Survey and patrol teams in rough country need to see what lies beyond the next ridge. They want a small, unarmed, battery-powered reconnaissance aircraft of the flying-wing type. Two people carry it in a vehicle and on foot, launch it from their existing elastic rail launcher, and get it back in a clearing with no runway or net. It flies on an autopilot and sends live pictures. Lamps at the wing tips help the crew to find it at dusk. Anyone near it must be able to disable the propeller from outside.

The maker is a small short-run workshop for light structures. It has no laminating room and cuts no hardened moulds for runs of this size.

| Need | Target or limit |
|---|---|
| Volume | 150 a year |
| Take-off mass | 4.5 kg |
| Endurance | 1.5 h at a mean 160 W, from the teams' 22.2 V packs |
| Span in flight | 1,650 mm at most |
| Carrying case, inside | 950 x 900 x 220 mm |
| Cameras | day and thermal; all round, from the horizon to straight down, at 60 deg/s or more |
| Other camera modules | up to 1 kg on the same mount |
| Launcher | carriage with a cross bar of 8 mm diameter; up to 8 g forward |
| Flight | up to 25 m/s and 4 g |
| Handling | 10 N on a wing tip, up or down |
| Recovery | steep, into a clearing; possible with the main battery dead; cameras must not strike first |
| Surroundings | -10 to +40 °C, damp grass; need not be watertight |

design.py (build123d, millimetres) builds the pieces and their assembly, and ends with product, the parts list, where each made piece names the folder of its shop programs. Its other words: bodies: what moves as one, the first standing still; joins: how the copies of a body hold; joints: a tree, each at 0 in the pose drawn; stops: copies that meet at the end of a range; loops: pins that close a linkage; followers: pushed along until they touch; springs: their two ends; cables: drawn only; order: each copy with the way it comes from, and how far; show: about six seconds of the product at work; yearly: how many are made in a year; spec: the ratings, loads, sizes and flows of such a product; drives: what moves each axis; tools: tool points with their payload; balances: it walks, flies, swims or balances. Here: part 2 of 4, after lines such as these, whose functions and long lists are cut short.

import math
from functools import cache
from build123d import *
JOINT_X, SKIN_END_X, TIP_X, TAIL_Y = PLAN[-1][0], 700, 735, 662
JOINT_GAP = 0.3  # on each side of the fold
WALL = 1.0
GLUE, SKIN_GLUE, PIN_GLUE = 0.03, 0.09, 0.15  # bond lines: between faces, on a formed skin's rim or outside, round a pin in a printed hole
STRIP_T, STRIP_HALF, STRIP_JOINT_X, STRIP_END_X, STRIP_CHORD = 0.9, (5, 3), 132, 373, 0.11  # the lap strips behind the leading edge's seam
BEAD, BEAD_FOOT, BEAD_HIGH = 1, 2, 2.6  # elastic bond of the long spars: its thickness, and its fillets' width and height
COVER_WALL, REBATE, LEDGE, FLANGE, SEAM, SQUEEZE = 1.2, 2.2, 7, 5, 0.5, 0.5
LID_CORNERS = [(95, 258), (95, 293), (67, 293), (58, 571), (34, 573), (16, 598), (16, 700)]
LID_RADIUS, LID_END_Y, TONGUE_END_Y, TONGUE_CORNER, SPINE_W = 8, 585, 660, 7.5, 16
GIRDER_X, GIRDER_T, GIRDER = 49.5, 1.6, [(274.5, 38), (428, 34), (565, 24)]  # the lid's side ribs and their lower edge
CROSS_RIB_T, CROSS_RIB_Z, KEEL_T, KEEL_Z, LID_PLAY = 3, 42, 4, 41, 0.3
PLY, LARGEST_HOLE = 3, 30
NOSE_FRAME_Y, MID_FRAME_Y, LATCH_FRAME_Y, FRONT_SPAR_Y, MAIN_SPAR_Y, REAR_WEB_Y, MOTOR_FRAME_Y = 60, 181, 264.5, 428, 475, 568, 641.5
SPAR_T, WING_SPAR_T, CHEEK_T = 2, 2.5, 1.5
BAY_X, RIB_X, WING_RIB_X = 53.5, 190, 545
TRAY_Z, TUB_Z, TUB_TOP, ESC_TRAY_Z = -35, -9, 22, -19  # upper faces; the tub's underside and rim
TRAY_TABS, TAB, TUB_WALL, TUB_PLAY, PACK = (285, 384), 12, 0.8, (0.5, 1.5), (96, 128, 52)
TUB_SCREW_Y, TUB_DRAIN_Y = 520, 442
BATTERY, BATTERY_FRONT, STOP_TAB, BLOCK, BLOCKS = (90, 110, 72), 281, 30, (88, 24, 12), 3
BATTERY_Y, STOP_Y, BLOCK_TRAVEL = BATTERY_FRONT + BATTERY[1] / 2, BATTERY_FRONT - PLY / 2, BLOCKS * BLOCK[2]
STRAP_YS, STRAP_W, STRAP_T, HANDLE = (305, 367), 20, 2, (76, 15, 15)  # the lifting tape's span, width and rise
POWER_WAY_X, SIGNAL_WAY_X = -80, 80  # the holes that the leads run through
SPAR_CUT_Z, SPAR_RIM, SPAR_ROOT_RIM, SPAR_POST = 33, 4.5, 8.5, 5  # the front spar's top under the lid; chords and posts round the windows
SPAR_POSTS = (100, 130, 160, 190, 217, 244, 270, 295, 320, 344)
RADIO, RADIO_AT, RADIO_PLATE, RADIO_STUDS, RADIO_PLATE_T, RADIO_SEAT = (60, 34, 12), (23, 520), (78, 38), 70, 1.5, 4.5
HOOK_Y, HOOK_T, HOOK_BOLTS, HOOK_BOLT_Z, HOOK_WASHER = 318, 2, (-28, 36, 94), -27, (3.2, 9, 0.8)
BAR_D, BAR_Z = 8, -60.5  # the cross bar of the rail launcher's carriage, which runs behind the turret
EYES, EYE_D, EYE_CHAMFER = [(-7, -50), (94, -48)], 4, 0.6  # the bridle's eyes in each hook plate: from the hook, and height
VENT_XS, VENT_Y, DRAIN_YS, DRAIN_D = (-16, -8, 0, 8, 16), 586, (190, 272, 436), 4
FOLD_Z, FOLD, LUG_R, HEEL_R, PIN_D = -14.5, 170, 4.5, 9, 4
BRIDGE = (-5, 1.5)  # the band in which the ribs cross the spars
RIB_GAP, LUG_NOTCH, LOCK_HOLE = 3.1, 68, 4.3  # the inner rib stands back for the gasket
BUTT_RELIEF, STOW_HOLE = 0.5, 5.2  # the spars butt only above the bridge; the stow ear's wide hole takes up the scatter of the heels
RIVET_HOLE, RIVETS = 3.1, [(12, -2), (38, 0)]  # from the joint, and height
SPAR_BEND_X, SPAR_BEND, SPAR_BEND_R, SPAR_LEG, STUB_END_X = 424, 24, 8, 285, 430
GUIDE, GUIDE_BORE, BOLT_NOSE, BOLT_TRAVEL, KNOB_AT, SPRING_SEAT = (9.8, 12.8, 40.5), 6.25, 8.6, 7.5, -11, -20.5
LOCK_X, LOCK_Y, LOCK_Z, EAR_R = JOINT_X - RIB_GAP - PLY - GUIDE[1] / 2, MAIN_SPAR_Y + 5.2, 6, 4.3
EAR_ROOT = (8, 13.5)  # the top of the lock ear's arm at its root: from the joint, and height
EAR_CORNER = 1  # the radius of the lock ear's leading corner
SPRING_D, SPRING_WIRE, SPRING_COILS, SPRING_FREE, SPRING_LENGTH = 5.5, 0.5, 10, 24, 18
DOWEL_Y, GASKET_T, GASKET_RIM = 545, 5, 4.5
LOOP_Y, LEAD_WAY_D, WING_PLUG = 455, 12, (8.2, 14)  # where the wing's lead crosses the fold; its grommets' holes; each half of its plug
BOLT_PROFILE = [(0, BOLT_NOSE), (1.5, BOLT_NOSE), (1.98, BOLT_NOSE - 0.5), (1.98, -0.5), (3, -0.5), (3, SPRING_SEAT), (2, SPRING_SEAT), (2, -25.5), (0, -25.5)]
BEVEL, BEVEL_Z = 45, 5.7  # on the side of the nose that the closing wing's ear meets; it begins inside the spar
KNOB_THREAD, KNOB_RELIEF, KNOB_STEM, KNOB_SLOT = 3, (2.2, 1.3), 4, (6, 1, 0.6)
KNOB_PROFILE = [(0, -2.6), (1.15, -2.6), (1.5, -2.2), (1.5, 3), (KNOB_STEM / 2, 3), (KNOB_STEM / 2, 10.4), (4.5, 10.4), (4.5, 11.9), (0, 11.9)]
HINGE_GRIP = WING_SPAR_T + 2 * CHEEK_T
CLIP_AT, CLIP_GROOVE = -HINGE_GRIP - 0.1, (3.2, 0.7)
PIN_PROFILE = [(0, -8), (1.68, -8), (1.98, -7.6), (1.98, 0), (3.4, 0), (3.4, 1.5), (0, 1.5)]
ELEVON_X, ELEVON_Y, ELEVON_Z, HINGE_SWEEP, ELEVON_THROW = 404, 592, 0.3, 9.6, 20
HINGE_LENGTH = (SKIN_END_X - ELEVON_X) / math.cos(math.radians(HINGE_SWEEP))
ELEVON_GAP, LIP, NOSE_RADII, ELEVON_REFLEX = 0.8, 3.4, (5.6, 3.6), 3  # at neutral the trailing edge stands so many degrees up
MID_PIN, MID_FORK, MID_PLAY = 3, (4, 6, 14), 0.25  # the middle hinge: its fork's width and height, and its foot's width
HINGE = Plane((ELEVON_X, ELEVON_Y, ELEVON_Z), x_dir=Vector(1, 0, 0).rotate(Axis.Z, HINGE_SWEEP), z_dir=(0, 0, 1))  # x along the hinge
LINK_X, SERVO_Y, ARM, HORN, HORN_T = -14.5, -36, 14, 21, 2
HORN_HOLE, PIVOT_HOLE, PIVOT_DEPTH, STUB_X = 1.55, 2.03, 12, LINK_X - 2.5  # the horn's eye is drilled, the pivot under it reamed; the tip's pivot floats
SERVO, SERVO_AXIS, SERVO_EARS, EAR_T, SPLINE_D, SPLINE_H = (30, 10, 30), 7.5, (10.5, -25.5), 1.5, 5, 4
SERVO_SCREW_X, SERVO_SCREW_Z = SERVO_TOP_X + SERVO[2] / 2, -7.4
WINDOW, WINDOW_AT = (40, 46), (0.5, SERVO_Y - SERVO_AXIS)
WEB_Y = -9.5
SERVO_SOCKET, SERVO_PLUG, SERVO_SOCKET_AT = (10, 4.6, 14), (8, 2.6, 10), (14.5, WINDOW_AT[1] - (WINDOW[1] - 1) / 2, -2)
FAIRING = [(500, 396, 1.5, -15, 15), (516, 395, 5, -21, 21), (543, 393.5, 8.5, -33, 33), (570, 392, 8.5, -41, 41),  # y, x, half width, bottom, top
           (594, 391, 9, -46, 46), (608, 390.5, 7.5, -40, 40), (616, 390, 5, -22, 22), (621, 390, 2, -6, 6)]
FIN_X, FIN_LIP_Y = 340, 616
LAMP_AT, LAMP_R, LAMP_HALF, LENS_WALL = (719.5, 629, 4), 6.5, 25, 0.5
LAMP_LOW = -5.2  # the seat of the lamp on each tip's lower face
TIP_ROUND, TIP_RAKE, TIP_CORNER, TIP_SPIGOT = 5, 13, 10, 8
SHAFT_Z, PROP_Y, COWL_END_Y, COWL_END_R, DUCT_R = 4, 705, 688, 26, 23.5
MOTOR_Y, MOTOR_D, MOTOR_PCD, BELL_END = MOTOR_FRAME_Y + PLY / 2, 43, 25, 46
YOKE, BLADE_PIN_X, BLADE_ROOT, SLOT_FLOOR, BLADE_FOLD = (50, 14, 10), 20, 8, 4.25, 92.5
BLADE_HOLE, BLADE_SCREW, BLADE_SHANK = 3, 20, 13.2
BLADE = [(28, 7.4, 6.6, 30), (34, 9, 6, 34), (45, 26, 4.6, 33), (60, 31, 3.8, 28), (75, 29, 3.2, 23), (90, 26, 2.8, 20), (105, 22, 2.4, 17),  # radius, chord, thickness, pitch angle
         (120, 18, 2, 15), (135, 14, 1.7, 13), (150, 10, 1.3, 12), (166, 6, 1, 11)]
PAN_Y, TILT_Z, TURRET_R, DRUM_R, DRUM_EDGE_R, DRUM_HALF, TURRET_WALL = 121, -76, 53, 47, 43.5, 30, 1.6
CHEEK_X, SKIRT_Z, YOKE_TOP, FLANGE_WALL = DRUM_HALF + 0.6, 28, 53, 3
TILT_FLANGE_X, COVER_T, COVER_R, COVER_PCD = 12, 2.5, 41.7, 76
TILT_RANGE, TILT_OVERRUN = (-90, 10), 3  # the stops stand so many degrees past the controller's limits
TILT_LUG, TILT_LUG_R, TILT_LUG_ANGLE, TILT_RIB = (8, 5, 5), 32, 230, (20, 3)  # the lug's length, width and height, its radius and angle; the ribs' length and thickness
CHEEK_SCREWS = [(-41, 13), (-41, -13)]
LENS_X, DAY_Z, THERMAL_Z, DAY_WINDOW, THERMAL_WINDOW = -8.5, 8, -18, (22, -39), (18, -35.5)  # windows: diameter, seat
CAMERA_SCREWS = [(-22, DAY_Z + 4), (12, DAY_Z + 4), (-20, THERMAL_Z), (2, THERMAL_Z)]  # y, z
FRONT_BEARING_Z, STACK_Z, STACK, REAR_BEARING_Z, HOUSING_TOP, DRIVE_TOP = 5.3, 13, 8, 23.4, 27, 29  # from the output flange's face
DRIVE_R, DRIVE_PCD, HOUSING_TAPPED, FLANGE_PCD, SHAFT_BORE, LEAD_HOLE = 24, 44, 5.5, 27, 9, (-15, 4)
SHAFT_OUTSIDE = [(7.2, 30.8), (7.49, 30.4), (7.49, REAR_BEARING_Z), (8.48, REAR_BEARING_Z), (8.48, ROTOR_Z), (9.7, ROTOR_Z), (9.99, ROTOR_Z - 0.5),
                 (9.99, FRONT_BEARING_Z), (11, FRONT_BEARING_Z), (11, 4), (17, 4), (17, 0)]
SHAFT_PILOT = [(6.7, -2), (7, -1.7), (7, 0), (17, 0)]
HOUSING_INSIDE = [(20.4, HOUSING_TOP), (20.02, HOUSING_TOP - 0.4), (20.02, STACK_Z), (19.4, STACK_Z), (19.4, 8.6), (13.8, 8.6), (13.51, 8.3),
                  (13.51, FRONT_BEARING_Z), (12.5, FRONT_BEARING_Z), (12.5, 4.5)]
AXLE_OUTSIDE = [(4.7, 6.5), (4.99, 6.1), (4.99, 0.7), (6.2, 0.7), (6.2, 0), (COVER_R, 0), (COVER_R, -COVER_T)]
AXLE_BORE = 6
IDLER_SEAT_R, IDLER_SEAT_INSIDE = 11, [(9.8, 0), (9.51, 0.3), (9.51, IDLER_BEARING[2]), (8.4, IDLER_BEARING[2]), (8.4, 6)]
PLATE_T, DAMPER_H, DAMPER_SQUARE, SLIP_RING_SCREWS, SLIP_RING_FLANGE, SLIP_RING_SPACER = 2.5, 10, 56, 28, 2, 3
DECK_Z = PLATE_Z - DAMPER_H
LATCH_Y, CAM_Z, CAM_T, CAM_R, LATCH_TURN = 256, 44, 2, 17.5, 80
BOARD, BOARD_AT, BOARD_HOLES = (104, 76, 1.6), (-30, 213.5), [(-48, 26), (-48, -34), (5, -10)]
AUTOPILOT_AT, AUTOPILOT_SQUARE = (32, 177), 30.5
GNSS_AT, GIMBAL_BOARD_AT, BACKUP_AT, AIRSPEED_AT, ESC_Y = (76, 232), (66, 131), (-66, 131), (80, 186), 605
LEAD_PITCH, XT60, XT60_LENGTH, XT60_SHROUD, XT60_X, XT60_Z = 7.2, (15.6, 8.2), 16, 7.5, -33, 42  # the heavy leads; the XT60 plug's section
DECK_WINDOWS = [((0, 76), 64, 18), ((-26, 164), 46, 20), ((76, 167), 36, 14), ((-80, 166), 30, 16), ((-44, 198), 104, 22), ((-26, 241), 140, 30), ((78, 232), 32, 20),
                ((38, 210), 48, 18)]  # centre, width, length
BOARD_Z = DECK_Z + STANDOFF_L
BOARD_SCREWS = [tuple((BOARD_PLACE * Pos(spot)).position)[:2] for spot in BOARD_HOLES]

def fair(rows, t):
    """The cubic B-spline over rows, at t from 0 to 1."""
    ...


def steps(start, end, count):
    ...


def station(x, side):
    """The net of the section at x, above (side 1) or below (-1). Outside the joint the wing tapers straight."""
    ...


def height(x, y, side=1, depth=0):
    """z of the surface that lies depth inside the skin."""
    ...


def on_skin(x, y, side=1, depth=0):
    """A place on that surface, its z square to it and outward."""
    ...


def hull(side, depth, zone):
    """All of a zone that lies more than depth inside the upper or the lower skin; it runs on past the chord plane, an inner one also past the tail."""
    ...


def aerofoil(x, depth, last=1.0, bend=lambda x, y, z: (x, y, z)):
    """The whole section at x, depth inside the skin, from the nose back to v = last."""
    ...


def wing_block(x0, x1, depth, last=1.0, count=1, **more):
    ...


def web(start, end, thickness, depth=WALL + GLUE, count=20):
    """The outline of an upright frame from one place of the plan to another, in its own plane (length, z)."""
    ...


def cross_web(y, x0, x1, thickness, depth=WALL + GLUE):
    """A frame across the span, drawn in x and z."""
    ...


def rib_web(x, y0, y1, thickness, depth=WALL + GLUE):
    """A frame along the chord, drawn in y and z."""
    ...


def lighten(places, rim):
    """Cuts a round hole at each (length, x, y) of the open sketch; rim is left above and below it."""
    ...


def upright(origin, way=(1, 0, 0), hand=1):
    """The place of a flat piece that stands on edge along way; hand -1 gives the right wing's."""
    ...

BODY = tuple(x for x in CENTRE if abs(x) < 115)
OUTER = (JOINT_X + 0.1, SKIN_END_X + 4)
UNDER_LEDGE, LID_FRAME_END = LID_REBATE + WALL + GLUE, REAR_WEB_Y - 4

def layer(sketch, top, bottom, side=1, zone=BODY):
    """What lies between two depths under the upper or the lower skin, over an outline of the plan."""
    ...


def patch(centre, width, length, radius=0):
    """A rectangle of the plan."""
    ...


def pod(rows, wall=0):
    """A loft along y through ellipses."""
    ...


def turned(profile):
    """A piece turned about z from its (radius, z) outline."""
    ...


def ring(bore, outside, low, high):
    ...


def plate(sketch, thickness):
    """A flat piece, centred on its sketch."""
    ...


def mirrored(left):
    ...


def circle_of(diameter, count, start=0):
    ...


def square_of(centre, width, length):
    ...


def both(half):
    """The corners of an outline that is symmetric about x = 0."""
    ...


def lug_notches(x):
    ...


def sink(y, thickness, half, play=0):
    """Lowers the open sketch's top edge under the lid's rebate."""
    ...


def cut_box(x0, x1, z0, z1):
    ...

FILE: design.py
def deck_frame(y, half, holes):
    with BuildSketch() as outline:
        add(cross_web(y, -half, half, PLY))
        cut_box(-200, 200, DECK_Z - PLY, 100)
        with Locations(*[(x, z) for x, z, _ in holes]):
            Circle(holes[0][2] / 2, mode=Mode.SUBTRACT)
    return plate(outline, PLY)


def make_nose_frame():
    return deck_frame(NOSE_FRAME_Y, 74, [(x, -22, 16) for x in (-26, 0, 26)])


def make_mid_frame():
    return deck_frame(MID_FRAME_Y, 112, [(x, -27, 22) for x in (-45, -15, 15, 45)])


def damper_places():
    return square_of((0, PAN_Y), DAMPER_SQUARE, DAMPER_SQUARE) + square_of(AUTOPILOT_AT, AUTOPILOT_SQUARE, AUTOPILOT_SQUARE)


def make_deck():
    with BuildSketch() as outline:
        Polygon(*both([(62, NOSE_FRAME_Y - 4), (90, 108), (106, MID_FRAME_Y), (108, LATCH_FRAME_Y - PLY / 2)]), align=None)
        with Locations((0, PAN_Y)):
            Circle(DRIVE_R + 3, mode=Mode.SUBTRACT)
        with Locations(AUTOPILOT_AT):
            Circle(11, mode=Mode.SUBTRACT)
        for centre, width, length in DECK_WINDOWS:
            with Locations(centre):
                RectangleRounded(width, length, 6, mode=Mode.SUBTRACT)
        with Locations(GIMBAL_BOARD_AT, BACKUP_AT):
            SlotOverall(32, 18, rotation=90, mode=Mode.SUBTRACT)
        with Locations((52, 84), (-52, 84)):
            Circle(12, mode=Mode.SUBTRACT)
        with Locations(*damper_places(), *BOARD_SCREWS):
            Circle(1.7, mode=Mode.SUBTRACT)
    return plate(outline, PLY)


def make_latch_frame():
    with BuildSketch() as outline:
        add(cross_web(LATCH_FRAME_Y, -164, 164, PLY))
        sink(LATCH_FRAME_Y, PLY, LID_CORNERS[0][0] + FLANGE + 1)
        cut_box(-CAM_R, CAM_R, CAM_Z - 0.5, CAM_Z + CAM_T + 0.1)  # its upper edge takes the lid's pull
        with Locations((SIGNAL_WAY_X, 19), (POWER_WAY_X, 19)):
            RectangleRounded(44, 26, 9, mode=Mode.SUBTRACT)
        with Locations((XT60_X, XT60_Z)):
            Rectangle(XT60[0] + 0.3, XT60[1] + 0.3, mode=Mode.SUBTRACT)
        with Locations((BOARD_AT[0], BOARD_Z + BOARD[2] / 2 + 0.2)):
            Rectangle(BOARD[1] + 0.6, BOARD[2] + 0.7, mode=Mode.SUBTRACT)
        with Locations((125, 5), (-125, 5)):
            Circle(14, mode=Mode.SUBTRACT)
        with Locations((0, -26)):
            RectangleRounded(96, 26, 9, mode=Mode.SUBTRACT)
        with Locations((34, 17)):
            RectangleRounded(30, 30, 9, mode=Mode.SUBTRACT)
        with Locations((SIGNAL_WAY_X, -19), (POWER_WAY_X, -19)):
            SlotOverall(42, 16, mode=Mode.SUBTRACT)
    return plate(outline, PLY)


def heel(hand, way):
    """The lug's heel on the inner (-1) or outer (1) side of a fold; two heels meet when the wing is folded."""
    droop = math.radians(180 - FOLD) / 2
    corners = [(0, FOLD_Z), (HEEL_R * math.cos(droop), FOLD_Z - HEEL_R * math.sin(droop)), (24, -7), (0, -7)]
    points = [(hand * (JOINT_X + way * x), z) for x, z in corners]
    Polygon(*(points if hand * way > 0 else points[::-1]), align=None)


def spar_outline(y, root_rim=SPAR_RIM):
    """Both spars stand on one jig, with mandrels through the holes of the folds, while their beads cure."""
    edge = lambda x, side: height(x, y, side, WALL + BEAD) - side * (root_rim if x < RIB_X else SPAR_RIM)
    with BuildSketch() as windows:
        for inner, outer in zip(SPAR_POSTS, SPAR_POSTS[1:]):
            x0, x1 = inner + SPAR_POST / 2, outer - SPAR_POST / 2
            Polygon((x0, edge(x0, -1)), (x1, edge(x1, -1)), (x1, edge(x1, 1)), (x0, edge(x0, 1)), align=None)
        fillet(windows.vertices(), 4)
        with Locations((SIGNAL_WAY_X, 0)):
            Circle(LARGEST_HOLE / 2)
        mirror(about=Plane.YZ)
    with BuildSketch() as outline:
        add(cross_web(y, -JOINT_X, JOINT_X, SPAR_T, WALL + BEAD))
        sink(y, SPAR_T, 69)
        add(windows.sketch, mode=Mode.SUBTRACT)
        for hand in (1, -1):
            heel(hand, -1)
            with Locations((hand * JOINT_X, FOLD_Z)):
                Circle(LUG_R)
                Circle(PIN_D / 2, mode=Mode.SUBTRACT)
            cut_box(hand * (JOINT_X - RIB_GAP - PLY), hand * (JOINT_X + 1), *BRIDGE)
    return outline.sketch


def bead(start, end, thickness, side):
    """The elastic bond along one edge of a spar: it lets skin and metal move apart with the weather, and its fillets widen the bond."""
    start, end = Vector(start), Vector(end)
    way = (end - start).normalized()
    aside = Vector(-way.Y, way.X)
    sections = []
    for s in steps(0, (end - start).length, max(round((end - start).length / 12), 6)):
        def under(across, depth):
            spot = start + way * s + aside * across
            return Vector(spot.X, spot.Y, height(spot.X, spot.Y, side, depth))

        flanks = (thickness / 2, -thickness / 2)
        edge = side * min(side * under(across, WALL + BEAD).Z for across in flanks)
        near, far = ([under(math.copysign(BEAD_FOOT, across) + across, WALL + GLUE), under(across, WALL + BEAD_HIGH), under(across, 0)] for across in flanks)
        near[2].Z = far[2].Z = edge
        sections.append(Wire.make_polygon([*near, *far[::-1]]))
    return Solid.make_loft(sections)


def make_spar_beads(side):
    """They stop at walls, ribs, folds and the lid's opening."""
    runs = [(70 if side > 0 else BAY_X + 2, RIB_X - 2), (RIB_X + 2, SPAR_POSTS[-1])]
    runs += [(-end, -start) for start, end in runs] + ([(2 - BAY_X, BAY_X - 2)] if side < 0 else [])
    return Compound([bead((start, y), (end, y), SPAR_T, side) for y in (FRONT_SPAR_Y, MAIN_SPAR_Y) for start, end in runs])


def make_front_spar():
    with BuildSketch() as outline:
        add(spar_outline(FRONT_SPAR_Y, SPAR_ROOT_RIM))  # it also takes the battery walls' pull at the launch
        cut_box(PLY / 2 - BAY_X, BAY_X - PLY / 2, SPAR_CUT_Z, 100)
        with Locations((0, -6)):
            with GridLocations(50, 1, 2, 1):
                RectangleRounded(42, 56, 10, mode=Mode.SUBTRACT)
    return plate(outline, SPAR_T)


def make_main_spar():
    with BuildSketch() as outline:
        add(spar_outline(MAIN_SPAR_Y))
        cut_box(-BAY_X - PLY / 2, BAY_X + PLY / 2, TUB_Z, 100)
        with Locations((0, -26)):
            with GridLocations(26, 1, 3, 1):
                Circle(9, mode=Mode.SUBTRACT)
        with Locations((LOCK_X, LOCK_Z), (-LOCK_X, LOCK_Z)):
            Circle(PIN_D / 2, mode=Mode.SUBTRACT)
    return plate(outline, SPAR_T)


def make_rear_web():
    end = JOINT_X - RIB_GAP - PLY
    with BuildSketch() as outline:
        add(cross_web(REAR_WEB_Y, -end, end, PLY))
        sink(REAR_WEB_Y, PLY, 64, PIN_GLUE)
        cut_box(-SPINE_W / 2 - 1, SPINE_W / 2 + 1, KEEL_Z - 1.5, 100)
        with Locations((0, ESC_TRAY_Z)):  # with the tub out, the speed controller comes through here and a driver reaches the motor's screws
            RectangleRounded(60, 47, 6, align=(Align.CENTER, Align.MIN), mode=Mode.SUBTRACT)
        with Locations(*[(hand * x, -3) for hand in (1, -1) for x in (86, 122, 158, 222, 258, 294)]):
            SlotOverall(28, 7, mode=Mode.SUBTRACT)
        with Locations((FIN_X - 5, 0), (5 - FIN_X, 0)):  # the antennas' leads
            Circle(3, mode=Mode.SUBTRACT)
    return plate(outline, PLY)


def make_motor_frame():
    with BuildSketch() as outline:
        add(web((-56, MOTOR_FRAME_Y), (56, MOTOR_FRAME_Y), PLY, count=28).translate((-56, 0, 0)))
        sink(MOTOR_FRAME_Y, PLY, LID_CORNERS[-1][0] + FLANGE + 1)
        cut_box(-SPINE_W / 2 - 1, SPINE_W / 2 + 1, KEEL_Z - 2, 100)
        with Locations((0, SHAFT_Z)):
            Circle(5, mode=Mode.SUBTRACT)
            with PolarLocations(MOTOR_PCD / 2, 4, 45):
                Circle(1.7, mode=Mode.SUBTRACT)
            with PolarLocations(17, 4):  # cooling air and phase leads
                SlotOverall(14, 9, rotation=90, mode=Mode.SUBTRACT)
    return plate(outline, PLY)


BATTERY_BAY = (LATCH_FRAME_Y + PLY / 2, FRONT_SPAR_Y - SPAR_T / 2)
TUB_BAY = (FRONT_SPAR_Y + SPAR_T / 2, REAR_WEB_Y - PLY / 2)


def bay_wall(bay):
    return rib_web(BAY_X, *bay, PLY) - (Face.make_rect(800, 100).translate((400, 51, 0)) - rib_web(BAY_X, bay[0] - 4, bay[1] + 4, PLY, UNDER_LEDGE))


def make_battery_wall():
    with BuildSketch() as outline:
        add(bay_wall(BATTERY_BAY))
        for y in TRAY_TABS:
            cut_box(y - TAB / 2 - 0.1, y + TAB / 2 + 0.1, TRAY_Z - PLY, TRAY_Z + 0.15)
        with Locations(*[(HOOK_Y + y, HOOK_BOLT_Z) for y in HOOK_BOLTS]):
            Circle(1.7, mode=Mode.SUBTRACT)
        with Locations((312, 9), (384, 7)):
            RectangleRounded(62, 44, 10, mode=Mode.SUBTRACT)
        cut_box(GIRDER[0][0] - 2.5, GIRDER[0][0] + CROSS_RIB_T + 1.5, CROSS_RIB_Z - 1, 100)
    return plate(outline, PLY)


def make_radio_plate():
    """It lies in the belly with a radio on its inner face, and gives that radio's heat to the airflow."""
    with BuildSketch() as outline:
        RectangleRounded(*RADIO_PLATE, 3)
        with GridLocations(RADIO_STUDS, 1, 2, 1):
            Circle(1.7, mode=Mode.SUBTRACT)
    return plate(outline, RADIO_PLATE_T)


def radio_seat(hand):
    """A radio plate's inner face: x along the plate, z into the body."""
    belly = Plane(on_skin(hand * RADIO_AT[0], RADIO_AT[1], -1, RADIO_SEAT))
    return Plane(belly.origin, x_dir=Vector(0, 1, 0) - belly.z_dir * belly.z_dir.Y, z_dir=-belly.z_dir)


def make_radio_frame():
    """Bonded round the belly's two windows, it seats the radio plates and carries the post that the tub is screwed to."""
    length, width = RADIO_PLATE
    with BuildPart() as frame:
        for hand in (1, -1):
            with BuildSketch(radio_seat(hand).offset(1.2)):
                RectangleRounded(length + 5, width + 5, 5.5)
            extrude(amount=-10)
            with BuildSketch(radio_seat(hand)):
                with GridLocations(RADIO_STUDS + 1, 1, 2, 1):
                    Rectangle(8, 8)
            extrude(amount=5.5)
        with BuildSketch(Plane.XY.offset(TUB_Z)):
            with Locations((0, TUB_SCREW_Y)):
                SlotOverall(9, 7, rotation=90)
        extrude(amount=-40)
        add(hull(-1, WALL + GLUE, BODY), mode=Mode.INTERSECT)
        add(layer(patch((0, RADIO_AT[1]), 2 * RADIO_AT[0] + width + 10, length + 5, 5), WALL + GLUE, WALL + 1, -1))
        for hand in (1, -1):
            with BuildSketch(radio_seat(hand)):
                RectangleRounded(length + 0.8, width + 0.8, 3.4)
            extrude(amount=-10, mode=Mode.SUBTRACT)
            with BuildSketch(radio_seat(hand)):
                Rectangle(RADIO[0] + 1, RADIO[1] + 0.6)
                with GridLocations(RADIO_STUDS, 1, 2, 1):
                    Circle(2)
            extrude(amount=6, mode=Mode.SUBTRACT)
        with Locations((0, TUB_SCREW_Y, TUB_Z)):
            Hole(2, 6.5)
    return frame.part


def make_tub_wall():
    with BuildSketch() as outline:
        add(bay_wall(TUB_BAY))
        cut_box(MAIN_SPAR_Y - SPAR_T / 2 - 0.1, MAIN_SPAR_Y + SPAR_T / 2 + 0.1, -100, TUB_Z)
        with Locations((452, -2)):
            Circle(14, mode=Mode.SUBTRACT)
        with Locations((520, -4)):  # the leads turn in here
            RectangleRounded(68, 38, 12, mode=Mode.SUBTRACT)
    return plate(outline, PLY)


def make_battery_tray():
    with BuildSketch() as outline:
        with Locations((0, sum(BATTERY_BAY) / 2)):
            Rectangle(2 * BAY_X - PLY, BATTERY_BAY[1] - BATTERY_BAY[0])
        with Locations(*[(0, y) for y in TRAY_TABS]):
            Rectangle(2 * BAY_X + PLY, TAB)
        with Locations(*[(hand * (BATTERY[0] / 2 + 1.5), y) for hand in (1, -1) for y in STRAP_YS]):
            with Locations((0, 0), (0, BLOCK_TRAVEL)):
                Rectangle(3, STRAP_W + 0.4, mode=Mode.SUBTRACT)
        with Locations((0, BATTERY_Y + BLOCK_TRAVEL / 2)):
            with GridLocations(1, 45, 1, 3):
                RectangleRounded(70, 35, 10, mode=Mode.SUBTRACT)
        with Locations((0, STOP_Y)):
            Rectangle(STOP_TAB + 0.2, PLY + 0.2, mode=Mode.SUBTRACT)
    return plate(outline, PLY)


def make_battery_stop():
    with BuildSketch() as outline:
        Trapezoid(80, 18, 60, align=(Align.CENTER, Align.MIN))
        fillet(outline.vertices().group_by(Axis.Y)[-1], 4)
        Rectangle(STOP_TAB, PLY, align=(Align.CENTER, Align.MAX))
    return plate(outline, PLY)


def make_battery_block():
    with BuildSketch() as outline:
        RectangleRounded(*BLOCK[:2], 4)
    return plate(outline, BLOCK[2])


def make_controller_tray():
    start, end = REAR_WEB_Y + PLY / 2, MOTOR_FRAME_Y - PLY / 2
    with BuildSketch() as outline:
        with Locations((0, (start + end) / 2)):
            Rectangle(44, end - start)
            SlotOverall(50, 16, rotation=90, mode=Mode.SUBTRACT)
    return plate(outline, PLY)


def make_nose_rib():
    with BuildSketch() as outline:
        add(rib_web(RIB_X, 284, BATTERY_BAY[1], PLY))
        lighten([(y, RIB_X, y) for y in (312, 336)], 6)
    return plate(outline, PLY)


def make_rear_rib():
    with BuildSketch() as outline:
        add(rib_web(RIB_X, MAIN_SPAR_Y + SPAR_T / 2, TUB_BAY[1], PLY))
        lighten([(y, RIB_X, y) for y in (494, 519, 541)], 4)
    return plate(outline, PLY)


def joint_outline(x, thickness):
    with BuildSketch() as outline:
        add(rib_web(x, 390, 622, thickness))
        for y in (FRONT_SPAR_Y, MAIN_SPAR_Y):
            cut_box(y - HINGE_GRIP / 2 - 0.5, y + HINGE_GRIP / 2 + 0.5, BRIDGE[1], 100)
            cut_box(y - HINGE_GRIP / 2 - 0.5, y + HINGE_GRIP / 2 + 0.5, -100, BRIDGE[0])
        with Locations((LOOP_Y, 0)):  # servo and lamp leads
            Circle(LEAD_WAY_D / 2, mode=Mode.SUBTRACT)
    return outline.sketch


def make_joint_rib():
    with BuildSketch() as outline:
        add(joint_outline(JOINT_X - RIB_GAP - PLY / 2, PLY))
        with Locations((DOWEL_Y, 0.7)):
            SlotCenterToCenter(1.4, 4.4, rotation=90, mode=Mode.SUBTRACT)
    return plate(outline, PLY)


def make_root_rib():
    with BuildSketch() as outline:
        add(joint_outline(JOINT_X + JOINT_GAP + PLY / 2, PLY))
        with Locations((DOWEL_Y, 0)):
            Circle(2 + PIN_GLUE, mode=Mode.SUBTRACT)
        with Locations((ELEVON_Y - 3.8, ELEVON_Z)):  # way for the elevon's pin
            Circle(1.8, mode=Mode.SUBTRACT)
    return plate(outline, PLY)


def make_joint_gasket():
    """A narrow rim of soft foam, so that it puts little load on the lock."""
    start = MAIN_SPAR_Y + 5
    with BuildSketch() as outline:
        add(rib_web(JOINT_X, start, 615, 1, WALL + 0.5))
        add(rib_web(JOINT_X, start + GASKET_RIM, 580, 1, WALL + 0.5 + GASKET_RIM), mode=Mode.SUBTRACT)
    return plate(outline, GASKET_T)


def tub_room(wall):
    """The tub's outside, or with a wall its inside, which runs on past the rim."""
    draft, past = math.tan(math.radians(3)), 4 * bool(wall)
    with BuildPart() as room:
        for z in (TUB_Z + wall, TUB_TOP + past):
            shrink = wall + (TUB_TOP - z) * draft
            with BuildSketch(Plane.XY.offset(z)):
                with Locations((0, sum(TUB_BAY) / 2)):
                    RectangleRounded(2 * (BAY_X - TUB_PLAY[0] - shrink) - PLY, TUB_BAY[1] - TUB_BAY[0] - 2 * (TUB_PLAY[1] + shrink), 12 - shrink)
        loft()
        fillet(room.edges().group_by(Axis.Z)[0], 6 - wall)
    return room.part


def make_tub():
    with BuildPart() as tub:
        add(tub_room(0))
        add(tub_room(TUB_WALL), mode=Mode.SUBTRACT)
        with Locations((0, TUB_SCREW_Y, TUB_Z)):
            Cylinder(1.7, 6, mode=Mode.SUBTRACT)
        with Locations((0, TUB_DRAIN_Y, TUB_Z)):
            Cylinder(DRAIN_D / 2, 6, mode=Mode.SUBTRACT)
    return tub.part


def make_launch_hook():
    """A strip along the battery wall, with the hook for the launcher's bar and two eyes for the bridle."""
    top, under, throat, (rear, low) = HOOK_BOLT_Z + 5, HOOK_BOLT_Z - 5, BAR_D / 2 + 0.3, EYES[1]
    with BuildSketch() as outline:
        Polygon((HOOK_BOLTS[0] - 8, top), (HOOK_BOLTS[0] - 8, under), (-24, under), (-16, -40), (-16, -60), (-8, -71), (14, -70), (14, BAR_Z - throat - 1), (0, BAR_Z - throat),
                (0, BAR_Z + throat), (8, -54), (14, -42), (24, under), (rear - 14, under), (rear - 7, -39), (rear - 7, low - 7), (rear + 7, low - 7), (rear + 7, top), align=None)
        fillet(outline.vertices().filter_by(lambda corner: abs(corner.X) > 1), 2)
        with Locations((0, BAR_Z)):
            Circle(throat, mode=Mode.SUBTRACT)
        with Locations(*[(y, HOOK_BOLT_Z) for y in HOOK_BOLTS]):
            Circle(1.7, mode=Mode.SUBTRACT)
        with Locations(*EYES):
            Circle(EYE_D / 2, mode=Mode.SUBTRACT)
    with BuildPart() as hook:
        add(plate(outline, HOOK_T))
        chamfer(hook.edges().filter_by(GeomType.CIRCLE).filter_by(lambda edge: edge.is_closed and edge.arc_center.Y < under), EYE_CHAMFER)
    return hook.part


# ================================================================ outer wings
def wing_cutouts(side):
    with BuildSketch() as cutouts:
        with Locations((ELEVON_X - ELEVON_GAP, 0)):
            Rectangle(400, 800, align=(Align.MIN, Align.MIN))
        with Locations(Location((ELEVON_X, ELEVON_Y), HINGE_SWEEP)):
            with Locations((-50, -LIP)):
                Rectangle(380, 70, align=(Align.MIN, Align.MIN), mode=Mode.INTERSECT)
        fillet(cutouts.vertices().sort_by(Axis.Y)[0], 1.6)
        with Locations(Location((ELEVON_X, ELEVON_Y), HINGE_SWEEP)):
            with Locations((LINK_X, -19.5) if side > 0 else WINDOW_AT):
                RectangleRounded(*((7, 55, 2) if side > 0 else (*WINDOW, 3)))
        if side < 0:
            with Locations(*lug_notches(JOINT_X)):
                SlotOverall(LUG_NOTCH, HINGE_GRIP + 1.5)
    return cutouts.sketch


@cache
def wing_skin(side):
    with BuildPart() as skin:
        with BuildSketch(Plane.XY.offset(side * SKIN_GLUE)):
            with Locations((JOINT_X + JOINT_GAP, 350)):
                Rectangle(SKIN_END_X - JOINT_X - JOINT_GAP, 350, align=(Align.MIN, Align.MIN))
        extrude(amount=side * 30)
        add(hull(side, 0, OUTER), mode=Mode.INTERSECT)
        add(hull(side, WALL, OUTER), mode=Mode.SUBTRACT)
        extrude(wing_cutouts(side), amount=30, both=True, mode=Mode.SUBTRACT)
    return skin.part


def make_left_upper_skin():
    return wing_skin(1)


def make_left_lower_skin():
    return wing_skin(-1)


def make_right_upper_skin():
    return mirrored(wing_skin(1))


def make_right_lower_skin():
    return mirrored(wing_skin(-1))


@cache
def make_left_outer_strip():
    """It lines the outer wing's nose and laps the seam of its skins."""
    ends = (JOINT_X + JOINT_GAP + PLY + 0.3, SKIN_END_X - 1)
    with BuildPart() as strip:
        add(wing_block(*ends, WALL + 2 * GLUE, STRIP_CHORD))
        add(wing_block(ends[0] - 1, ends[1] + 1, WALL + 2 * GLUE, 2 * STRIP_CHORD, bend=lambda x, y, z: (x, y + 1.5, 0.6 * z)), mode=Mode.SUBTRACT)
    return strip.part


def make_right_outer_strip():
    return mirrored(make_left_outer_strip())


def spar_root(y, end):
    """The outer half of a fold, drawn in x and z."""
    with BuildSketch() as outline:
        add(cross_web(y, JOINT_X, end, WING_SPAR_T))
        heel(1, 1)
        with Locations((JOINT_X, FOLD_Z)):
            Circle(LUG_R + 0.3, mode=Mode.SUBTRACT)
        cut_box(JOINT_X - 1, JOINT_X + JOINT_GAP + PLY, *BRIDGE)
        cut_box(JOINT_X - 1, JOINT_X + BUTT_RELIEF, FOLD_Z, BRIDGE[1])
        with Locations(*[(JOINT_X + x, z) for x, z in RIVETS]):
            Circle(RIVET_HOLE / 2, mode=Mode.SUBTRACT)
    return outline


BEND_AXIS = Axis((SPAR_BEND_X, MAIN_SPAR_Y + WING_SPAR_T / 2 + SPAR_BEND_R, 0), (0, 0, 1))
LEG_WAY = Vector(1, 0).rotate(Axis.Z, SPAR_BEND)
LEG_START = BEND_AXIS.position + Vector(LEG_WAY.Y, -LEG_WAY.X) * (SPAR_BEND_R + WING_SPAR_T / 2)
RIB_ON_LEG = (WING_RIB_X - LEG_START.X) / LEG_WAY.X
RIB_SLOT, LEG_ACROSS = 4.4, Vector(-LEG_WAY.Y, LEG_WAY.X)
LEAD_WAY_AT = (20, 2.5)  # the servo lead's hole, along the leg and high
LEAD_WAY = LEG_START + LEG_WAY * LEAD_WAY_AT[0] + Vector(0, 0, LEAD_WAY_AT[1])
BEND_HEIGHTS = [side * (side * height(SPAR_BEND_X + 3, MAIN_SPAR_Y, side, WALL) - 0.3) for side in (-1, 1)]


def spar_leg():
    """The swept part of the wing spar, from the end of its bend."""
    with BuildSketch() as outline:
        add(web(LEG_START, LEG_START + LEG_WAY * SPAR_LEG, WING_SPAR_T, WALL + BEAD))
        lighten([(s, *tuple(LEG_START + LEG_WAY * s)[:2]) for s in range(38, SPAR_LEG - 60, 18) if abs(s - RIB_ON_LEG) > 12], 4.5)
        with Locations(LEAD_WAY_AT):
            Circle(LEAD_WAY_D / 2, mode=Mode.SUBTRACT)
        cut_box(RIB_ON_LEG - RIB_SLOT / 2, RIB_ON_LEG + RIB_SLOT / 2, 6, 100)
    return outline


@cache
def make_left_wing_spar():
    with BuildPart() as spar:
        add(upright((0, MAIN_SPAR_Y)) * plate(spar_root(MAIN_SPAR_Y, SPAR_BEND_X), WING_SPAR_T))
        with BuildSketch(Plane.YZ.offset(SPAR_BEND_X)):
            with Locations((MAIN_SPAR_Y, sum(BEND_HEIGHTS) / 2)):
                Rectangle(WING_SPAR_T, BEND_HEIGHTS[1] - BEND_HEIGHTS[0])
        revolve(axis=BEND_AXIS, revolution_arc=SPAR_BEND)
        add(upright(LEG_START, LEG_WAY) * plate(spar_leg(), WING_SPAR_T))
    return spar.part


def make_right_wing_spar():
    return mirrored(make_left_wing_spar())


def make_wing_beads(side, hand):
    beads = Compound([bead(LEG_START + LEG_WAY * start, LEG_START + LEG_WAY * end, WING_SPAR_T, side) for start, end in ((1, RIB_ON_LEG - 4), (RIB_ON_LEG + 4, SPAR_LEG))])
    return beads if hand > 0 else beads.mirror(Plane.YZ)


def make_stub_spar():
    return plate(spar_root(FRONT_SPAR_Y, STUB_END_X), WING_SPAR_T)


def lock_ear():
    """With the wing spread, the bolt stands in this ear. As the wing closes, the ear's corner meets the middle of the bolt's bevel."""
    x = LOCK_X - JOINT_X
    corner = (x - EAR_R, LOCK_Z - EAR_R)
    Polygon(corner, (RIVETS[0][0] - 6, LOCK_Z - EAR_R), (RIVETS[0][0] - 6, -6), (RIVETS[1][0], -3), (RIVETS[1][0], 4), EAR_ROOT, (x, LOCK_Z + EAR_R), (x - EAR_R, LOCK_Z), align=None)
    fillet(vertices().sort_by_distance(corner)[0], EAR_CORNER)
    with Locations((x, LOCK_Z)):
        Circle(EAR_R)
        Circle(LOCK_HOLE / 2, mode=Mode.SUBTRACT)


def stow_ear():
    """With the wing folded, the bolt stands in this one. It is drawn as it then lies, crooked round the joint rib, and turned back."""
    x, z = LOCK_X - JOINT_X, LOCK_Z - FOLD_Z
    with Locations(Location((0, FOLD_Z), FOLD)):
        Polygon((0, -LUG_R), (0, LUG_R), (x + EAR_R, 8), (x + EAR_R, z), (x - EAR_R, z), (x - EAR_R, 4), align=None)
        with Locations((x, z)):
            Circle(EAR_R)
            Circle(STOW_HOLE / 2, mode=Mode.SUBTRACT)


def cheek(ear=None):
    with BuildSketch() as outline:
        with Locations((0, FOLD_Z), *RIVETS):
            Circle(LUG_R)
        make_hull()
        if ear:
            ear()
        cut_box(-5, JOINT_GAP + PLY + 0.4, BRIDGE[0] - 0.4, LOCK_Z - EAR_R)
        with Locations((0, FOLD_Z)):
            Circle(PIN_D / 2, mode=Mode.SUBTRACT)
        with Locations(*RIVETS):
            Circle(RIVET_HOLE / 2, mode=Mode.SUBTRACT)
    return plate(outline, CHEEK_T)


def make_hinge_cheek():
    return cheek()


def make_lock_cheek():
    return cheek(lock_ear)


def make_stow_cheek():
    return cheek(stow_ear)


def make_hinge_pin():
    with BuildPart() as pin:
        add(turned(PIN_PROFILE))
        add(ring(CLIP_GROOVE[0], 6, CLIP_AT - CLIP_GROOVE[1], CLIP_AT), mode=Mode.SUBTRACT)
    return pin.part


def make_wing_rib():
    crossing = LEG_START.Y + LEG_WAY.Y * RIB_ON_LEG
    end = HINGE.from_local_coords(((WING_RIB_X - ELEVON_X) / HINGE.x_dir.X, 0, 0)).Y + (WEB_Y - PLY / 2) / HINGE.x_dir.X - 0.26
    with BuildSketch() as outline:
        add(rib_web(WING_RIB_X, 476, end, PLY))
        cut_box(crossing - RIB_SLOT / 2, crossing + RIB_SLOT / 2, -100, 6)
        lighten([(y, WING_RIB_X, y) for y in (505, 552, 572)], 3.5)
    return plate(outline, PLY)


WEB_START, WEB_END = (HINGE.from_local_coords((x, WEB_Y, -ELEVON_Z)) for x in (2, HINGE_LENGTH - TIP_SPIGOT - 3))


def make_elevon_web():
    with BuildSketch() as outline:
        add(web(WEB_START, WEB_END, PLY))
    return plate(outline, PLY)


def make_bolt_guide():
    with BuildPart() as guide:
        with Locations((0.1, 0, 0)):
            Box(*GUIDE, align=(Align.CENTER, Align.CENTER, Align.MAX))
        Hole(GUIDE_BORE / 2, SPRING_LENGTH - SPRING_SEAT)
        Hole(2, GUIDE[2])
        with BuildSketch(Plane.YZ):  # its ends stop the knob
            with Locations((0, KNOB_AT - BOLT_TRAVEL / 2)):
                SlotOverall(BOLT_TRAVEL + KNOB_STEM, KNOB_STEM + 0.4, rotation=90)
        extrude(amount=10, mode=Mode.SUBTRACT)
    return guide.part

def make_spring_bolt():
    flank, rise = BOLT_PROFILE[2][0], BOLT_NOSE - BEVEL_Z
    with BuildPart() as bolt:
        add(turned(BOLT_PROFILE))
        with BuildSketch(Plane.YZ):  # the closing wing's ear pushes it back by this bevel
            Polygon((-flank, BEVEL_Z), (rise / math.tan(math.radians(BEVEL)) - flank, BOLT_NOSE), (-flank, BOLT_NOSE), align=None)
        extrude(amount=3, both=True, mode=Mode.SUBTRACT)
        with Locations(Location((0, 0, KNOB_AT), (0, 90, 0))):
            Cylinder(KNOB_THREAD / 2, 10, mode=Mode.SUBTRACT)
    return bolt.part


def make_bolt_knob():
    """It is screwed in through the skin while a finger holds the bolt back."""
    (neck, width), shoulder = KNOB_RELIEF, KNOB_PROFILE[3][1]
    with BuildPart() as knob:
        add(turned(KNOB_PROFILE))
        add(ring(neck, 2 * KNOB_THREAD, shoulder - width, shoulder), mode=Mode.SUBTRACT)
        with BuildSketch(Plane.XY.offset(KNOB_PROFILE[-1][1])):
            SlotOverall(*KNOB_SLOT[:2])
        extrude(amount=-KNOB_SLOT[2], mode=Mode.SUBTRACT)
    return knob.part


def make_lock_spring():
    return ring(SPRING_D - 2 * SPRING_WIRE, SPRING_D, 0, SPRING_LENGTH)


def make_lid_spring():
    return ring(SPRING_D - 2 * SPRING_WIRE, SPRING_D, 0, SPRING_LENGTH - BOLT_TRAVEL)


def along_hinge(x, y=0, z=0):
    """A place by the left elevon's hinge, its z along the hinge."""
    return Plane(HINGE.from_local_coords((x, y, z)), x_dir=HINGE.y_dir, z_dir=HINGE.x_dir).location


@cache
def make_left_elevon():
    ends, base = (ELEVON_X, SKIN_END_X - ELEVON_GAP), (Align.CENTER, Align.CENTER, Align.MIN)
    cell, fork = (HINGE_LENGTH - 30) / 4, MID_FORK[0] + 2 * MID_PLAY

    def reflex(x, y, z):
        return x, y, z + HINGE.to_local_coords(Vector(x, y, z)).Y * math.tan(math.radians(ELEVON_REFLEX))

    with BuildPart() as cells:
        with BuildSketch(HINGE):
            with Locations((HINGE_LENGTH / 2, 0.9)):
                with GridLocations(cell, 1, 4, 1):
                    Rectangle(cell - 1.2, 60, align=(Align.CENTER, Align.MIN))
                Rectangle(fork + 3, 12, mode=Mode.SUBTRACT)
        extrude(amount=10, both=True)
        add(wing_block(*ends, 1, last=0.945, bend=reflex), mode=Mode.INTERSECT)
    with BuildPart() as elevon:
        with BuildSketch(HINGE):
            with Locations((-10, 0)):
                Rectangle(HINGE_LENGTH + 30, 70, align=(Align.MIN, Align.MIN))
        extrude(amount=10, both=True)
        add(wing_block(*ends, 0, bend=reflex), mode=Mode.INTERSECT)
        with Locations(along_hinge(0.3)):
            Cone(*NOSE_RADII, HINGE_LENGTH - 1.3, align=base)
        add(cells.part, mode=Mode.SUBTRACT)
        add(along_hinge(HINGE_LENGTH / 2) * ring(MID_PIN, 10.4, -fork / 2, fork / 2), mode=Mode.SUBTRACT)  # the middle hinge's neck
        with BuildSketch(HINGE):  # its lips are cut back square
            with Locations((HINGE_LENGTH / 2, 3.2)):
                Rectangle(fork, 2.6)
        extrude(amount=10, both=True, mode=Mode.SUBTRACT)
        with BuildSketch(HINGE):  # ways out for the powder
            with Locations((HINGE_LENGTH / 2, 8)):
                with GridLocations(cell / 2, 1, 8, 1):
                    Circle(2.5)
        extrude(amount=-10, mode=Mode.SUBTRACT)
        with Locations(along_hinge(STUB_X)):  # torque stub
            Cylinder(3.9, 22, align=base)
        with Locations(along_hinge(HINGE_LENGTH - 4)):
            Cylinder(2.4, 3.5, align=base)
        with BuildSketch(Plane(along_hinge(LINK_X))):  # horn
            Polygon((-3.4, 0), (3.4, 0), (5, 3), (2.5, HORN), (-2.5, HORN), (-5, 3), align=None)
            with Locations((0, HORN)):
                Circle(2.6)
                Circle(HORN_HOLE / 2, mode=Mode.SUBTRACT)
        extrude(amount=HORN_T / 2, both=True)
        for x, bore in ((STUB_X, PIVOT_HOLE), (HINGE_LENGTH - 0.5, 2.2)):
            with Locations(along_hinge(x)):
                Cylinder(bore / 2, 2 * PIVOT_DEPTH, mode=Mode.SUBTRACT)
    return elevon.part


def make_right_elevon():
    return mirrored(make_left_elevon())


def make_elevon_hinge():
    """A fork on the elevon web that takes the air load at the middle of the elevon."""
    (width, high, foot), back = MID_FORK, WEB_Y + PLY / 2
    with BuildPart() as fork:
        with BuildSketch():
            with Locations((back, 0)):
                Rectangle(2.5 - back, high, align=(Align.MIN, Align.CENTER))
            with Locations((3, 0)):
                SlotCenterToCenter(6, MID_PIN + 2 * MID_PLAY, mode=Mode.SUBTRACT)
        extrude(amount=width / 2, both=True)
        with Locations((back, 0, 0)):
            Box(1.5, high, foot, align=(Align.MIN, Align.CENTER, Align.CENTER))
    return fork.part


def servo_screws():
    return [(SERVO_SCREW_X, SERVO_Y + y) for y in SERVO_EARS]


@cache
def make_left_servo_bay():
    root, base = JOINT_X + JOINT_GAP + PLY, (Align.CENTER, Align.CENTER, Align.MIN)
    with BuildPart() as bay:
        with BuildSketch():
            with Locations(Location((ELEVON_X, ELEVON_Y), HINGE_SWEEP)):
                with Locations((-6, WINDOW_AT[1] + 3)):
                    Rectangle(60, 58)
            with Locations((root, ELEVON_Y - 25)):
                Rectangle(ELEVON_X - ELEVON_GAP - 0.4 - root, 54, align=(Align.MIN, Align.MIN))
        extrude(amount=15, both=True)
        add(wing_block(root, root + 62, WALL + GLUE, last=0.975), mode=Mode.INTERSECT)
        with BuildSketch(HINGE):
            with Locations(WINDOW_AT):
                RectangleRounded(WINDOW[0] - 1, WINDOW[1] - 1, 2)
        extrude(amount=-15, mode=Mode.SUBTRACT)
        with BuildSketch(HINGE.offset(-1)):  # the posts for the servo's ears stay
            with Locations(WINDOW_AT):
                RectangleRounded(WINDOW[0] - 1, WINDOW[1] - 1, 2)
        extrude(amount=1 + EAR_T / 2, mode=Mode.SUBTRACT)
        with BuildSketch(HINGE):
            with Locations(WINDOW_AT):
                RectangleRounded(WINDOW[0] - 1, WINDOW[1] - 1, 2)
            for x, y in servo_screws():
                with Locations((x, y + math.copysign(3, y - WINDOW_AT[1]))):
                    Rectangle(10, 11.4, mode=Mode.SUBTRACT)
            with Locations((LINK_X, -15)):  # the horn's way
                Rectangle(5.6, 44)
            with Locations((LINK_X + 12.2, 0)):
                Rectangle(30, 9.4)
            with Locations(*servo_screws()):
                Circle(1.1)
        extrude(amount=15, both=True, mode=Mode.SUBTRACT)
        with Locations(*[HINGE.location * Pos(x, y, 0) for x, y in servo_screws()]):
            Cylinder(1.5, 4.5, align=base, mode=Mode.SUBTRACT)
        with Locations(along_hinge(LINK_X - 5)):
            Cylinder(1 + PIN_GLUE, 12, mode=Mode.SUBTRACT)
        with Locations(HINGE.location * Pos(SERVO_SOCKET_AT)):
            Box(SERVO_SOCKET[0] + 2 * PIN_GLUE, 12, SERVO_SOCKET[1] + 2 * PIN_GLUE, mode=Mode.SUBTRACT)
        with BuildSketch():  # lightening
            with Locations((root + 1.5, ELEVON_Y + 8)):
                Rectangle(15, 30, align=(Align.MIN, Align.MIN))
        extrude(amount=15, both=True, mode=Mode.SUBTRACT)
        with Locations(Location((root, DOWEL_Y, 0), (0, 90, 0))):
            Hole(2.2, 4.5)
    return bay.part


def make_right_servo_bay():
    return mirrored(make_left_servo_bay())


@cache
def make_left_servo_cover():
    with BuildPart() as cover:
        with BuildSketch(HINGE.offset(-1)):
            with Locations(WINDOW_AT):
                RectangleRounded(WINDOW[0] - 1.6, WINDOW[1] - 1.6, 2.5)
        extrude(amount=-15)
        add(hull(-1, COVER_WALL, OUTER), mode=Mode.SUBTRACT)
        with BuildSketch(HINGE.offset(-EAR_T / 2)):
            with Locations(*servo_screws()):
                Circle(2.7)
        extrude(amount=-15)
        add(hull(-1, 0, OUTER), mode=Mode.INTERSECT)
        with Locations(*[HINGE.location * Location((x, y, SERVO_SCREW_Z), (180, 0, 0)) for x, y in servo_screws()]):
            countersink(2)
    return cover.part


def make_right_servo_cover():
    return mirrored(make_left_servo_cover())


def countersink(d, length=12):
    """Cuts the seat of an ISO 10642 screw whose head's face lies at z = 0, with room above it."""
    head = 1.12 * d
    add(turned([(0, 3), (head, 3), (head, 0), (0.56 * d, 0.56 * d - head), (0.56 * d, -length), (0, -length)]), mode=Mode.SUBTRACT)


@cache
def make_left_fairing():
    with BuildPart() as fairing:
        add(pod(FAIRING))
        add(pod(FAIRING, 1.1), mode=Mode.SUBTRACT)
        split(bisect_by=Plane.XY.offset(0.5))
        add(hull(1, -SKIN_GLUE, OUTER), mode=Mode.SUBTRACT)
    return fairing.part


def make_right_fairing():
    return mirrored(make_left_fairing())


@cache
def make_left_tip():
    start, shoulder = SKIN_END_X + 0.12, TIP_X - TIP_ROUND

    def section(x, fullness):
        (nose, _), *_, (tail, _) = station(x, 1)
        rake = TIP_RAKE * (x - start) / (TIP_X - start) / (tail - nose)
        return aerofoil(x, 0, bend=lambda _, y, z: (x - rake * (y - nose), y, z * fullness))

    with BuildPart() as spigot:
        add(Solid.extrude(Face(aerofoil(SKIN_END_X, WALL + GLUE, 0.9)).translate(HINGE.x_dir), -HINGE.x_dir * (TIP_SPIGOT + 1)))
        with Locations((SKIN_END_X, 602, 0)):
            Box(40, 56, 30, mode=Mode.INTERSECT)
    with BuildPart() as tip:
        add(Solid.make_loft([section(x, 1) for x in (start, shoulder)]))
        add(Solid.make_loft([section(shoulder + TIP_ROUND * math.sin(a) / math.sin(1.4), math.cos(a)) for a in steps(0, 1.4, 5)]))
        add(spigot.part)
        add(wing_block(start + 1.5, shoulder - 6, 0, 0.5, bend=lambda x, y, z: (x, y + 2.5, 0.72 * z)), mode=Mode.SUBTRACT)  # its powder leaves by the room for the leads
        with BuildSketch():  # the rounded rear corner
            with Locations((TIP_X - TIP_RAKE + 1.5, station(TIP_X, 1)[-1][0] - 2.5)):
                Rectangle(2 * TIP_CORNER, 2 * TIP_CORNER)
                with Locations((-TIP_CORNER, -TIP_CORNER)):
                    Circle(TIP_CORNER + 1.2, mode=Mode.SUBTRACT)
        extrude(amount=10, both=True, mode=Mode.SUBTRACT)
        for amount, mode in ((10, Mode.SUBTRACT), (LAMP_LOW - LAMP_AT[2], Mode.ADD)):  # the seats of both lenses
            with BuildSketch(Plane.XY.offset(LAMP_AT[2])):
                with Locations(LAMP_AT[:2]):
                    Ellipse(LAMP_R + 0.25, LAMP_HALF + 0.25)
            extrude(amount=amount, mode=mode)
        with BuildSketch(Plane.YZ.offset(LAMP_AT[0] + 2)):  # room for the lamp's leads
            with Locations((LAMP_AT[1] - 25, -0.2)):
                SlotOverall(56, 3.2)
        extrude(amount=-32, mode=Mode.SUBTRACT)
        with Locations(LAMP_AT):
            Hole(1.6, 10)
        with Locations(along_hinge(HINGE_LENGTH)):
            Cylinder(1 + PIN_GLUE, 16, mode=Mode.SUBTRACT)
    return tip.part


def make_right_tip():
    return mirrored(make_left_tip())


def make_lens():
    with BuildPart() as lens:
        with BuildSketch():
            Ellipse(LAMP_R, LAMP_HALF)
            Ellipse(LAMP_R - LENS_WALL, LAMP_HALF - LENS_WALL, mode=Mode.SUBTRACT)
            split(bisect_by=Plane.YZ)
        revolve(axis=Axis((0, 0, 0), (0, -1, 0)), revolution_arc=180)
    return lens.part


# ================================================================ propeller
RELIEFS = (2 * (BLADE_PIN_X - SLOT_FLOOR) + 1, BLADE_ROOT - 0.8)  # in the corners of the forks


def make_prop_yoke():
    with BuildPart() as yoke:
        with BuildSketch():
            RectangleRounded(*YOKE[:2], 1.5)
            with Locations(*[(hand * (BLADE_PIN_X - SLOT_FLOOR + 10), 0) for hand in (1, -1)]):
                Rectangle(20, BLADE_ROOT + 0.2, mode=Mode.SUBTRACT)
            with GridLocations(*RELIEFS, 2, 2):
                Circle(1.5, mode=Mode.SUBTRACT)
            Circle(3, mode=Mode.SUBTRACT)
        extrude(amount=YOKE[2] / 2, both=True)
        with Locations(*[Location((hand * BLADE_PIN_X, 0, 0), (90, 0, 0)) for hand in (1, -1)]):
            Cylinder(BLADE_HOLE / 2, 20, mode=Mode.SUBTRACT)
    return yoke.part


def make_blade():
    """Turning anticlockwise as seen from behind, it blows aft and its drag tightens the nut."""
    def section(radius, chord, thick, pitch):
        turns = steps(0, 2 * math.pi, 16)
        points = [Vector(radius, chord / 2 * math.sin(a), thick / 2 * math.cos(a)).rotate(Axis.X, -pitch) for a in turns[:-1]]
        return Wire([Edge.make_spline(points, periodic=True, parameters=turns)])

    half = BLADE_ROOT / 2
    with BuildPart() as blade:
        with BuildSketch(Plane.XZ):
            with Locations((BLADE_PIN_X, 0)):
                Circle(half)
                Rectangle(10, 2 * half, align=(Align.MIN, Align.CENTER))
                Rectangle(SLOT_FLOOR, half, align=(Align.MAX, Align.MAX))  # the heel that stops it when open
                Circle(1.55, mode=Mode.SUBTRACT)
        extrude(amount=half, both=True)
        add(Solid.make_loft([section(*fair(BLADE, t)) for t in steps(0, 1, 16)]))
    return blade.part


# ================================================================ turret
def turret_body(wall=0):
    """A cylinder about the pan axis that ends in a ball about the tilt axis."""
    with BuildPart() as body:
        with BuildSketch(Plane.XZ):
            Circle(TURRET_R - wall)
            Rectangle(2 * (TURRET_R - wall), YOKE_TOP - FLANGE_WALL * bool(wall), align=(Align.CENTER, Align.MIN))
            split(bisect_by=Plane.YZ)
        revolve(axis=Axis.Z)
    return body.part


def make_turret_yoke():
    under, seat = YOKE_TOP - FLANGE_WALL, TILT_FLANGE_X + DRIVE_TOP
    with BuildPart() as room:
        add(turret_body(TURRET_WALL))
        with BuildSketch(Plane.YZ.offset(seat)):  # the tilt drive's seat
            Circle(DRIVE_R + 1.5)
            Circle(18.6, mode=Mode.SUBTRACT)
            with Locations((0, 22)):
                Rectangle(10, 12, mode=Mode.SUBTRACT)
        extrude(amount=20, mode=Mode.SUBTRACT)
        with BuildSketch(Plane.YZ.offset(DRUM_HALF + 1)):  # two ribs stop the drum's lug before its leads wind up
            for end, way in zip(TILT_RANGE, (1, -1)):
                with Locations(Rot(0, 0, TILT_LUG_ANGLE - end + way * TILT_OVERRUN)):
                    with Locations((TILT_LUG_R - TILT_LUG[0] / 2, way * (TILT_LUG[1] + TILT_RIB[1]) / 2)):
                        Rectangle(*TILT_RIB, align=(Align.MIN, Align.CENTER))
        extrude(amount=20, mode=Mode.SUBTRACT)
    with BuildPart() as yoke:
        add(turret_body())
        add(room.part, mode=Mode.SUBTRACT)
        with BuildSketch(Plane.XZ):
            Polygon((CHEEK_X, -60), (CHEEK_X, SKIRT_Z), (-CHEEK_X, SKIRT_Z), (-CHEEK_X, under), (-60, under), (-60, -60), align=None)
        extrude(amount=60, both=True, mode=Mode.SUBTRACT)
        with Locations((0, 0, YOKE_TOP)):
            Hole(7.1, FLANGE_WALL)
            with Locations(*CHEEK_SCREWS):
                Hole(1.7, FLANGE_WALL)
        with Locations(*[Location((x, y, under), (180, 0, 0)) for x, y in circle_of(FLANGE_PCD, 4, 45)]):
            countersink(3, 4)
        with Locations(*[Location((seat + PLATE_T, y, z), (0, 90, 0)) for y, z in circle_of(DRIVE_PCD, 4, 45)]):
            Cylinder(2.2, 12, align=(Align.CENTER, Align.CENTER, Align.MIN), mode=Mode.SUBTRACT)
            Cylinder(1.2, 6, mode=Mode.SUBTRACT)
    return yoke.part


def make_turret_cheek():
    under = YOKE_TOP - FLANGE_WALL
    with BuildPart() as room:
        add(turret_body(TURRET_WALL))
        with BuildSketch(Plane.YZ):
            Circle(IDLER_SEAT_R + 2.5)
        extrude(amount=-60, mode=Mode.SUBTRACT)
        with BuildSketch(Plane.XY.offset(under)):
            with Locations(*[(x - 5, y) for x, y in CHEEK_SCREWS]):
                SlotOverall(18, 8)
        extrude(amount=-8, mode=Mode.SUBTRACT)
    with BuildPart() as side:
        add(turret_body())
        with Locations((-CHEEK_X - 0.1, 0, under)):
            Box(40, 120, 120, align=(Align.MAX, Align.CENTER, Align.MAX), mode=Mode.INTERSECT)
        add(room.part, mode=Mode.SUBTRACT)
        with Locations(Location((-DRUM_HALF - 1, 0, 0), (0, 90, 0))):
            Hole(IDLER_SEAT_R + PIN_GLUE, IDLER_SEAT_INSIDE[-1][1])
            Hole(8, 14)
        with Locations((-42.5, 0, 10)):  # the cameras' lead
            Box(7, 8, 10, mode=Mode.SUBTRACT)
        with Locations(*[(x, y, under) for x, y in CHEEK_SCREWS]):
            Hole(2, 6.5)
    return side.part


def make_idler_seat():
    return turned([*IDLER_SEAT_INSIDE, (IDLER_SEAT_R, IDLER_SEAT_INSIDE[-1][1]), (IDLER_SEAT_R, 0)])


def drum_body(wall=0):
    with BuildPart() as body:
        with BuildSketch():
            with BuildLine():
                crown = ThreePointArc((-DRUM_HALF, DRUM_EDGE_R - wall), (0, DRUM_R - wall), (DRUM_HALF, DRUM_EDGE_R - wall))
                Polyline(crown @ 1, (DRUM_HALF, 0), (-DRUM_HALF, 0), crown @ 0)
            make_face()
        revolve(axis=Axis.X)
    return body.part


def make_camera_drum():
    windows = [(DAY_Z, *DAY_WINDOW), (THERMAL_Z, *THERMAL_WINDOW)]
    with BuildPart() as room:
        add(drum_body(TURRET_WALL))
        split(bisect_by=Plane.YZ.offset(DRUM_HALF - TURRET_WALL), keep=Keep.BOTTOM)
        with BuildSketch(Plane.YZ.offset(TILT_FLANGE_X - FLANGE_WALL)):
            Circle(DRIVE_R + 1 + TURRET_WALL)
        extrude(amount=30, mode=Mode.SUBTRACT)
        with BuildSketch(Plane.YZ.offset(COVER_T - DRUM_HALF)):
            with PolarLocations(COVER_PCD / 2 + 4, 3):
                SlotOverall(15, 7)
        extrude(amount=8, mode=Mode.SUBTRACT)
        for z, d, seat in windows:
            with BuildSketch(Plane.XZ.offset(-seat - 1.5)):
                with Locations((LENS_X, z)):
                    Circle(d / 2 + 1.5)
            extrude(amount=15, mode=Mode.SUBTRACT)
    with BuildPart() as drum:
        add(drum_body())
        add(room.part, mode=Mode.SUBTRACT)
        with Locations(Location((DRUM_HALF, 0, 0), (0, 90, 0))):  # the tilt drive's well
            Hole(DRIVE_R + 1, DRUM_HALF - TILT_FLANGE_X)
            Hole(7.1, DRUM_HALF)
        with BuildSketch(Plane.YZ.offset(DRUM_HALF)):  # the tilt stop's lug
            with PolarLocations(TILT_LUG_R, 1, TILT_LUG_ANGLE):
                RectangleRounded(*TILT_LUG[:2], 1)
        extrude(amount=TILT_LUG[2])
        with Locations(*[Location((TILT_FLANGE_X - FLANGE_WALL, y, z), (0, -90, 0)) for y, z in circle_of(FLANGE_PCD, 4, 45)]):
            countersink(3, 4)
        with Locations(*[Location((COVER_T - DRUM_HALF, y, z), (0, -90, 0)) for y, z in circle_of(COVER_PCD, 3)]):
            Hole(1.75, 6.5)
        for z, d, seat in windows:
            with Locations(Location((LENS_X, seat - 15, z), (90, 0, 0))):
                Hole(d / 2 + 0.1, 15)
                Hole(d / 2 - 1.5, 17)
    return drum.part


def cover_screws():
    """Thread and place of each countersunk screw in the drum's cover."""
    return [(2.5, at) for at in circle_of(COVER_PCD, 3)] + [(2, (y, -z)) for y, z in CAMERA_SCREWS]


def make_drum_cover():
    with BuildPart() as cover:
        add(turned([(AXLE_BORE / 2, AXLE_OUTSIDE[0][1]), *AXLE_OUTSIDE, (AXLE_BORE / 2, -COVER_T)]))
        for d, at in cover_screws():
            with Locations(at):
                countersink(d)
    return cover.part


def make_drive_shaft():
    with BuildPart() as shaft:
        add(turned([(SHAFT_BORE / 2, SHAFT_OUTSIDE[0][1]), *SHAFT_OUTSIDE, *SHAFT_PILOT[-2::-1], (SHAFT_BORE / 2, SHAFT_PILOT[0][1])]))
        with PolarLocations(FLANGE_PCD / 2, 4, 45):
            Cylinder(1.5, 10, mode=Mode.SUBTRACT)
    return shaft.part


def make_drive_housing():
    with BuildPart() as housing:
        add(turned([*HOUSING_INSIDE, (DRIVE_R, HOUSING_INSIDE[-1][1]), (DRIVE_R, HOUSING_TOP)]))
        with Locations((0, 0, HOUSING_TOP)):
            with PolarLocations(DRIVE_PCD / 2, 4, 45):
                Hole(1, HOUSING_TAPPED)
                Hole(0.8, HOUSING_TAPPED + 1.5)
    return housing.part
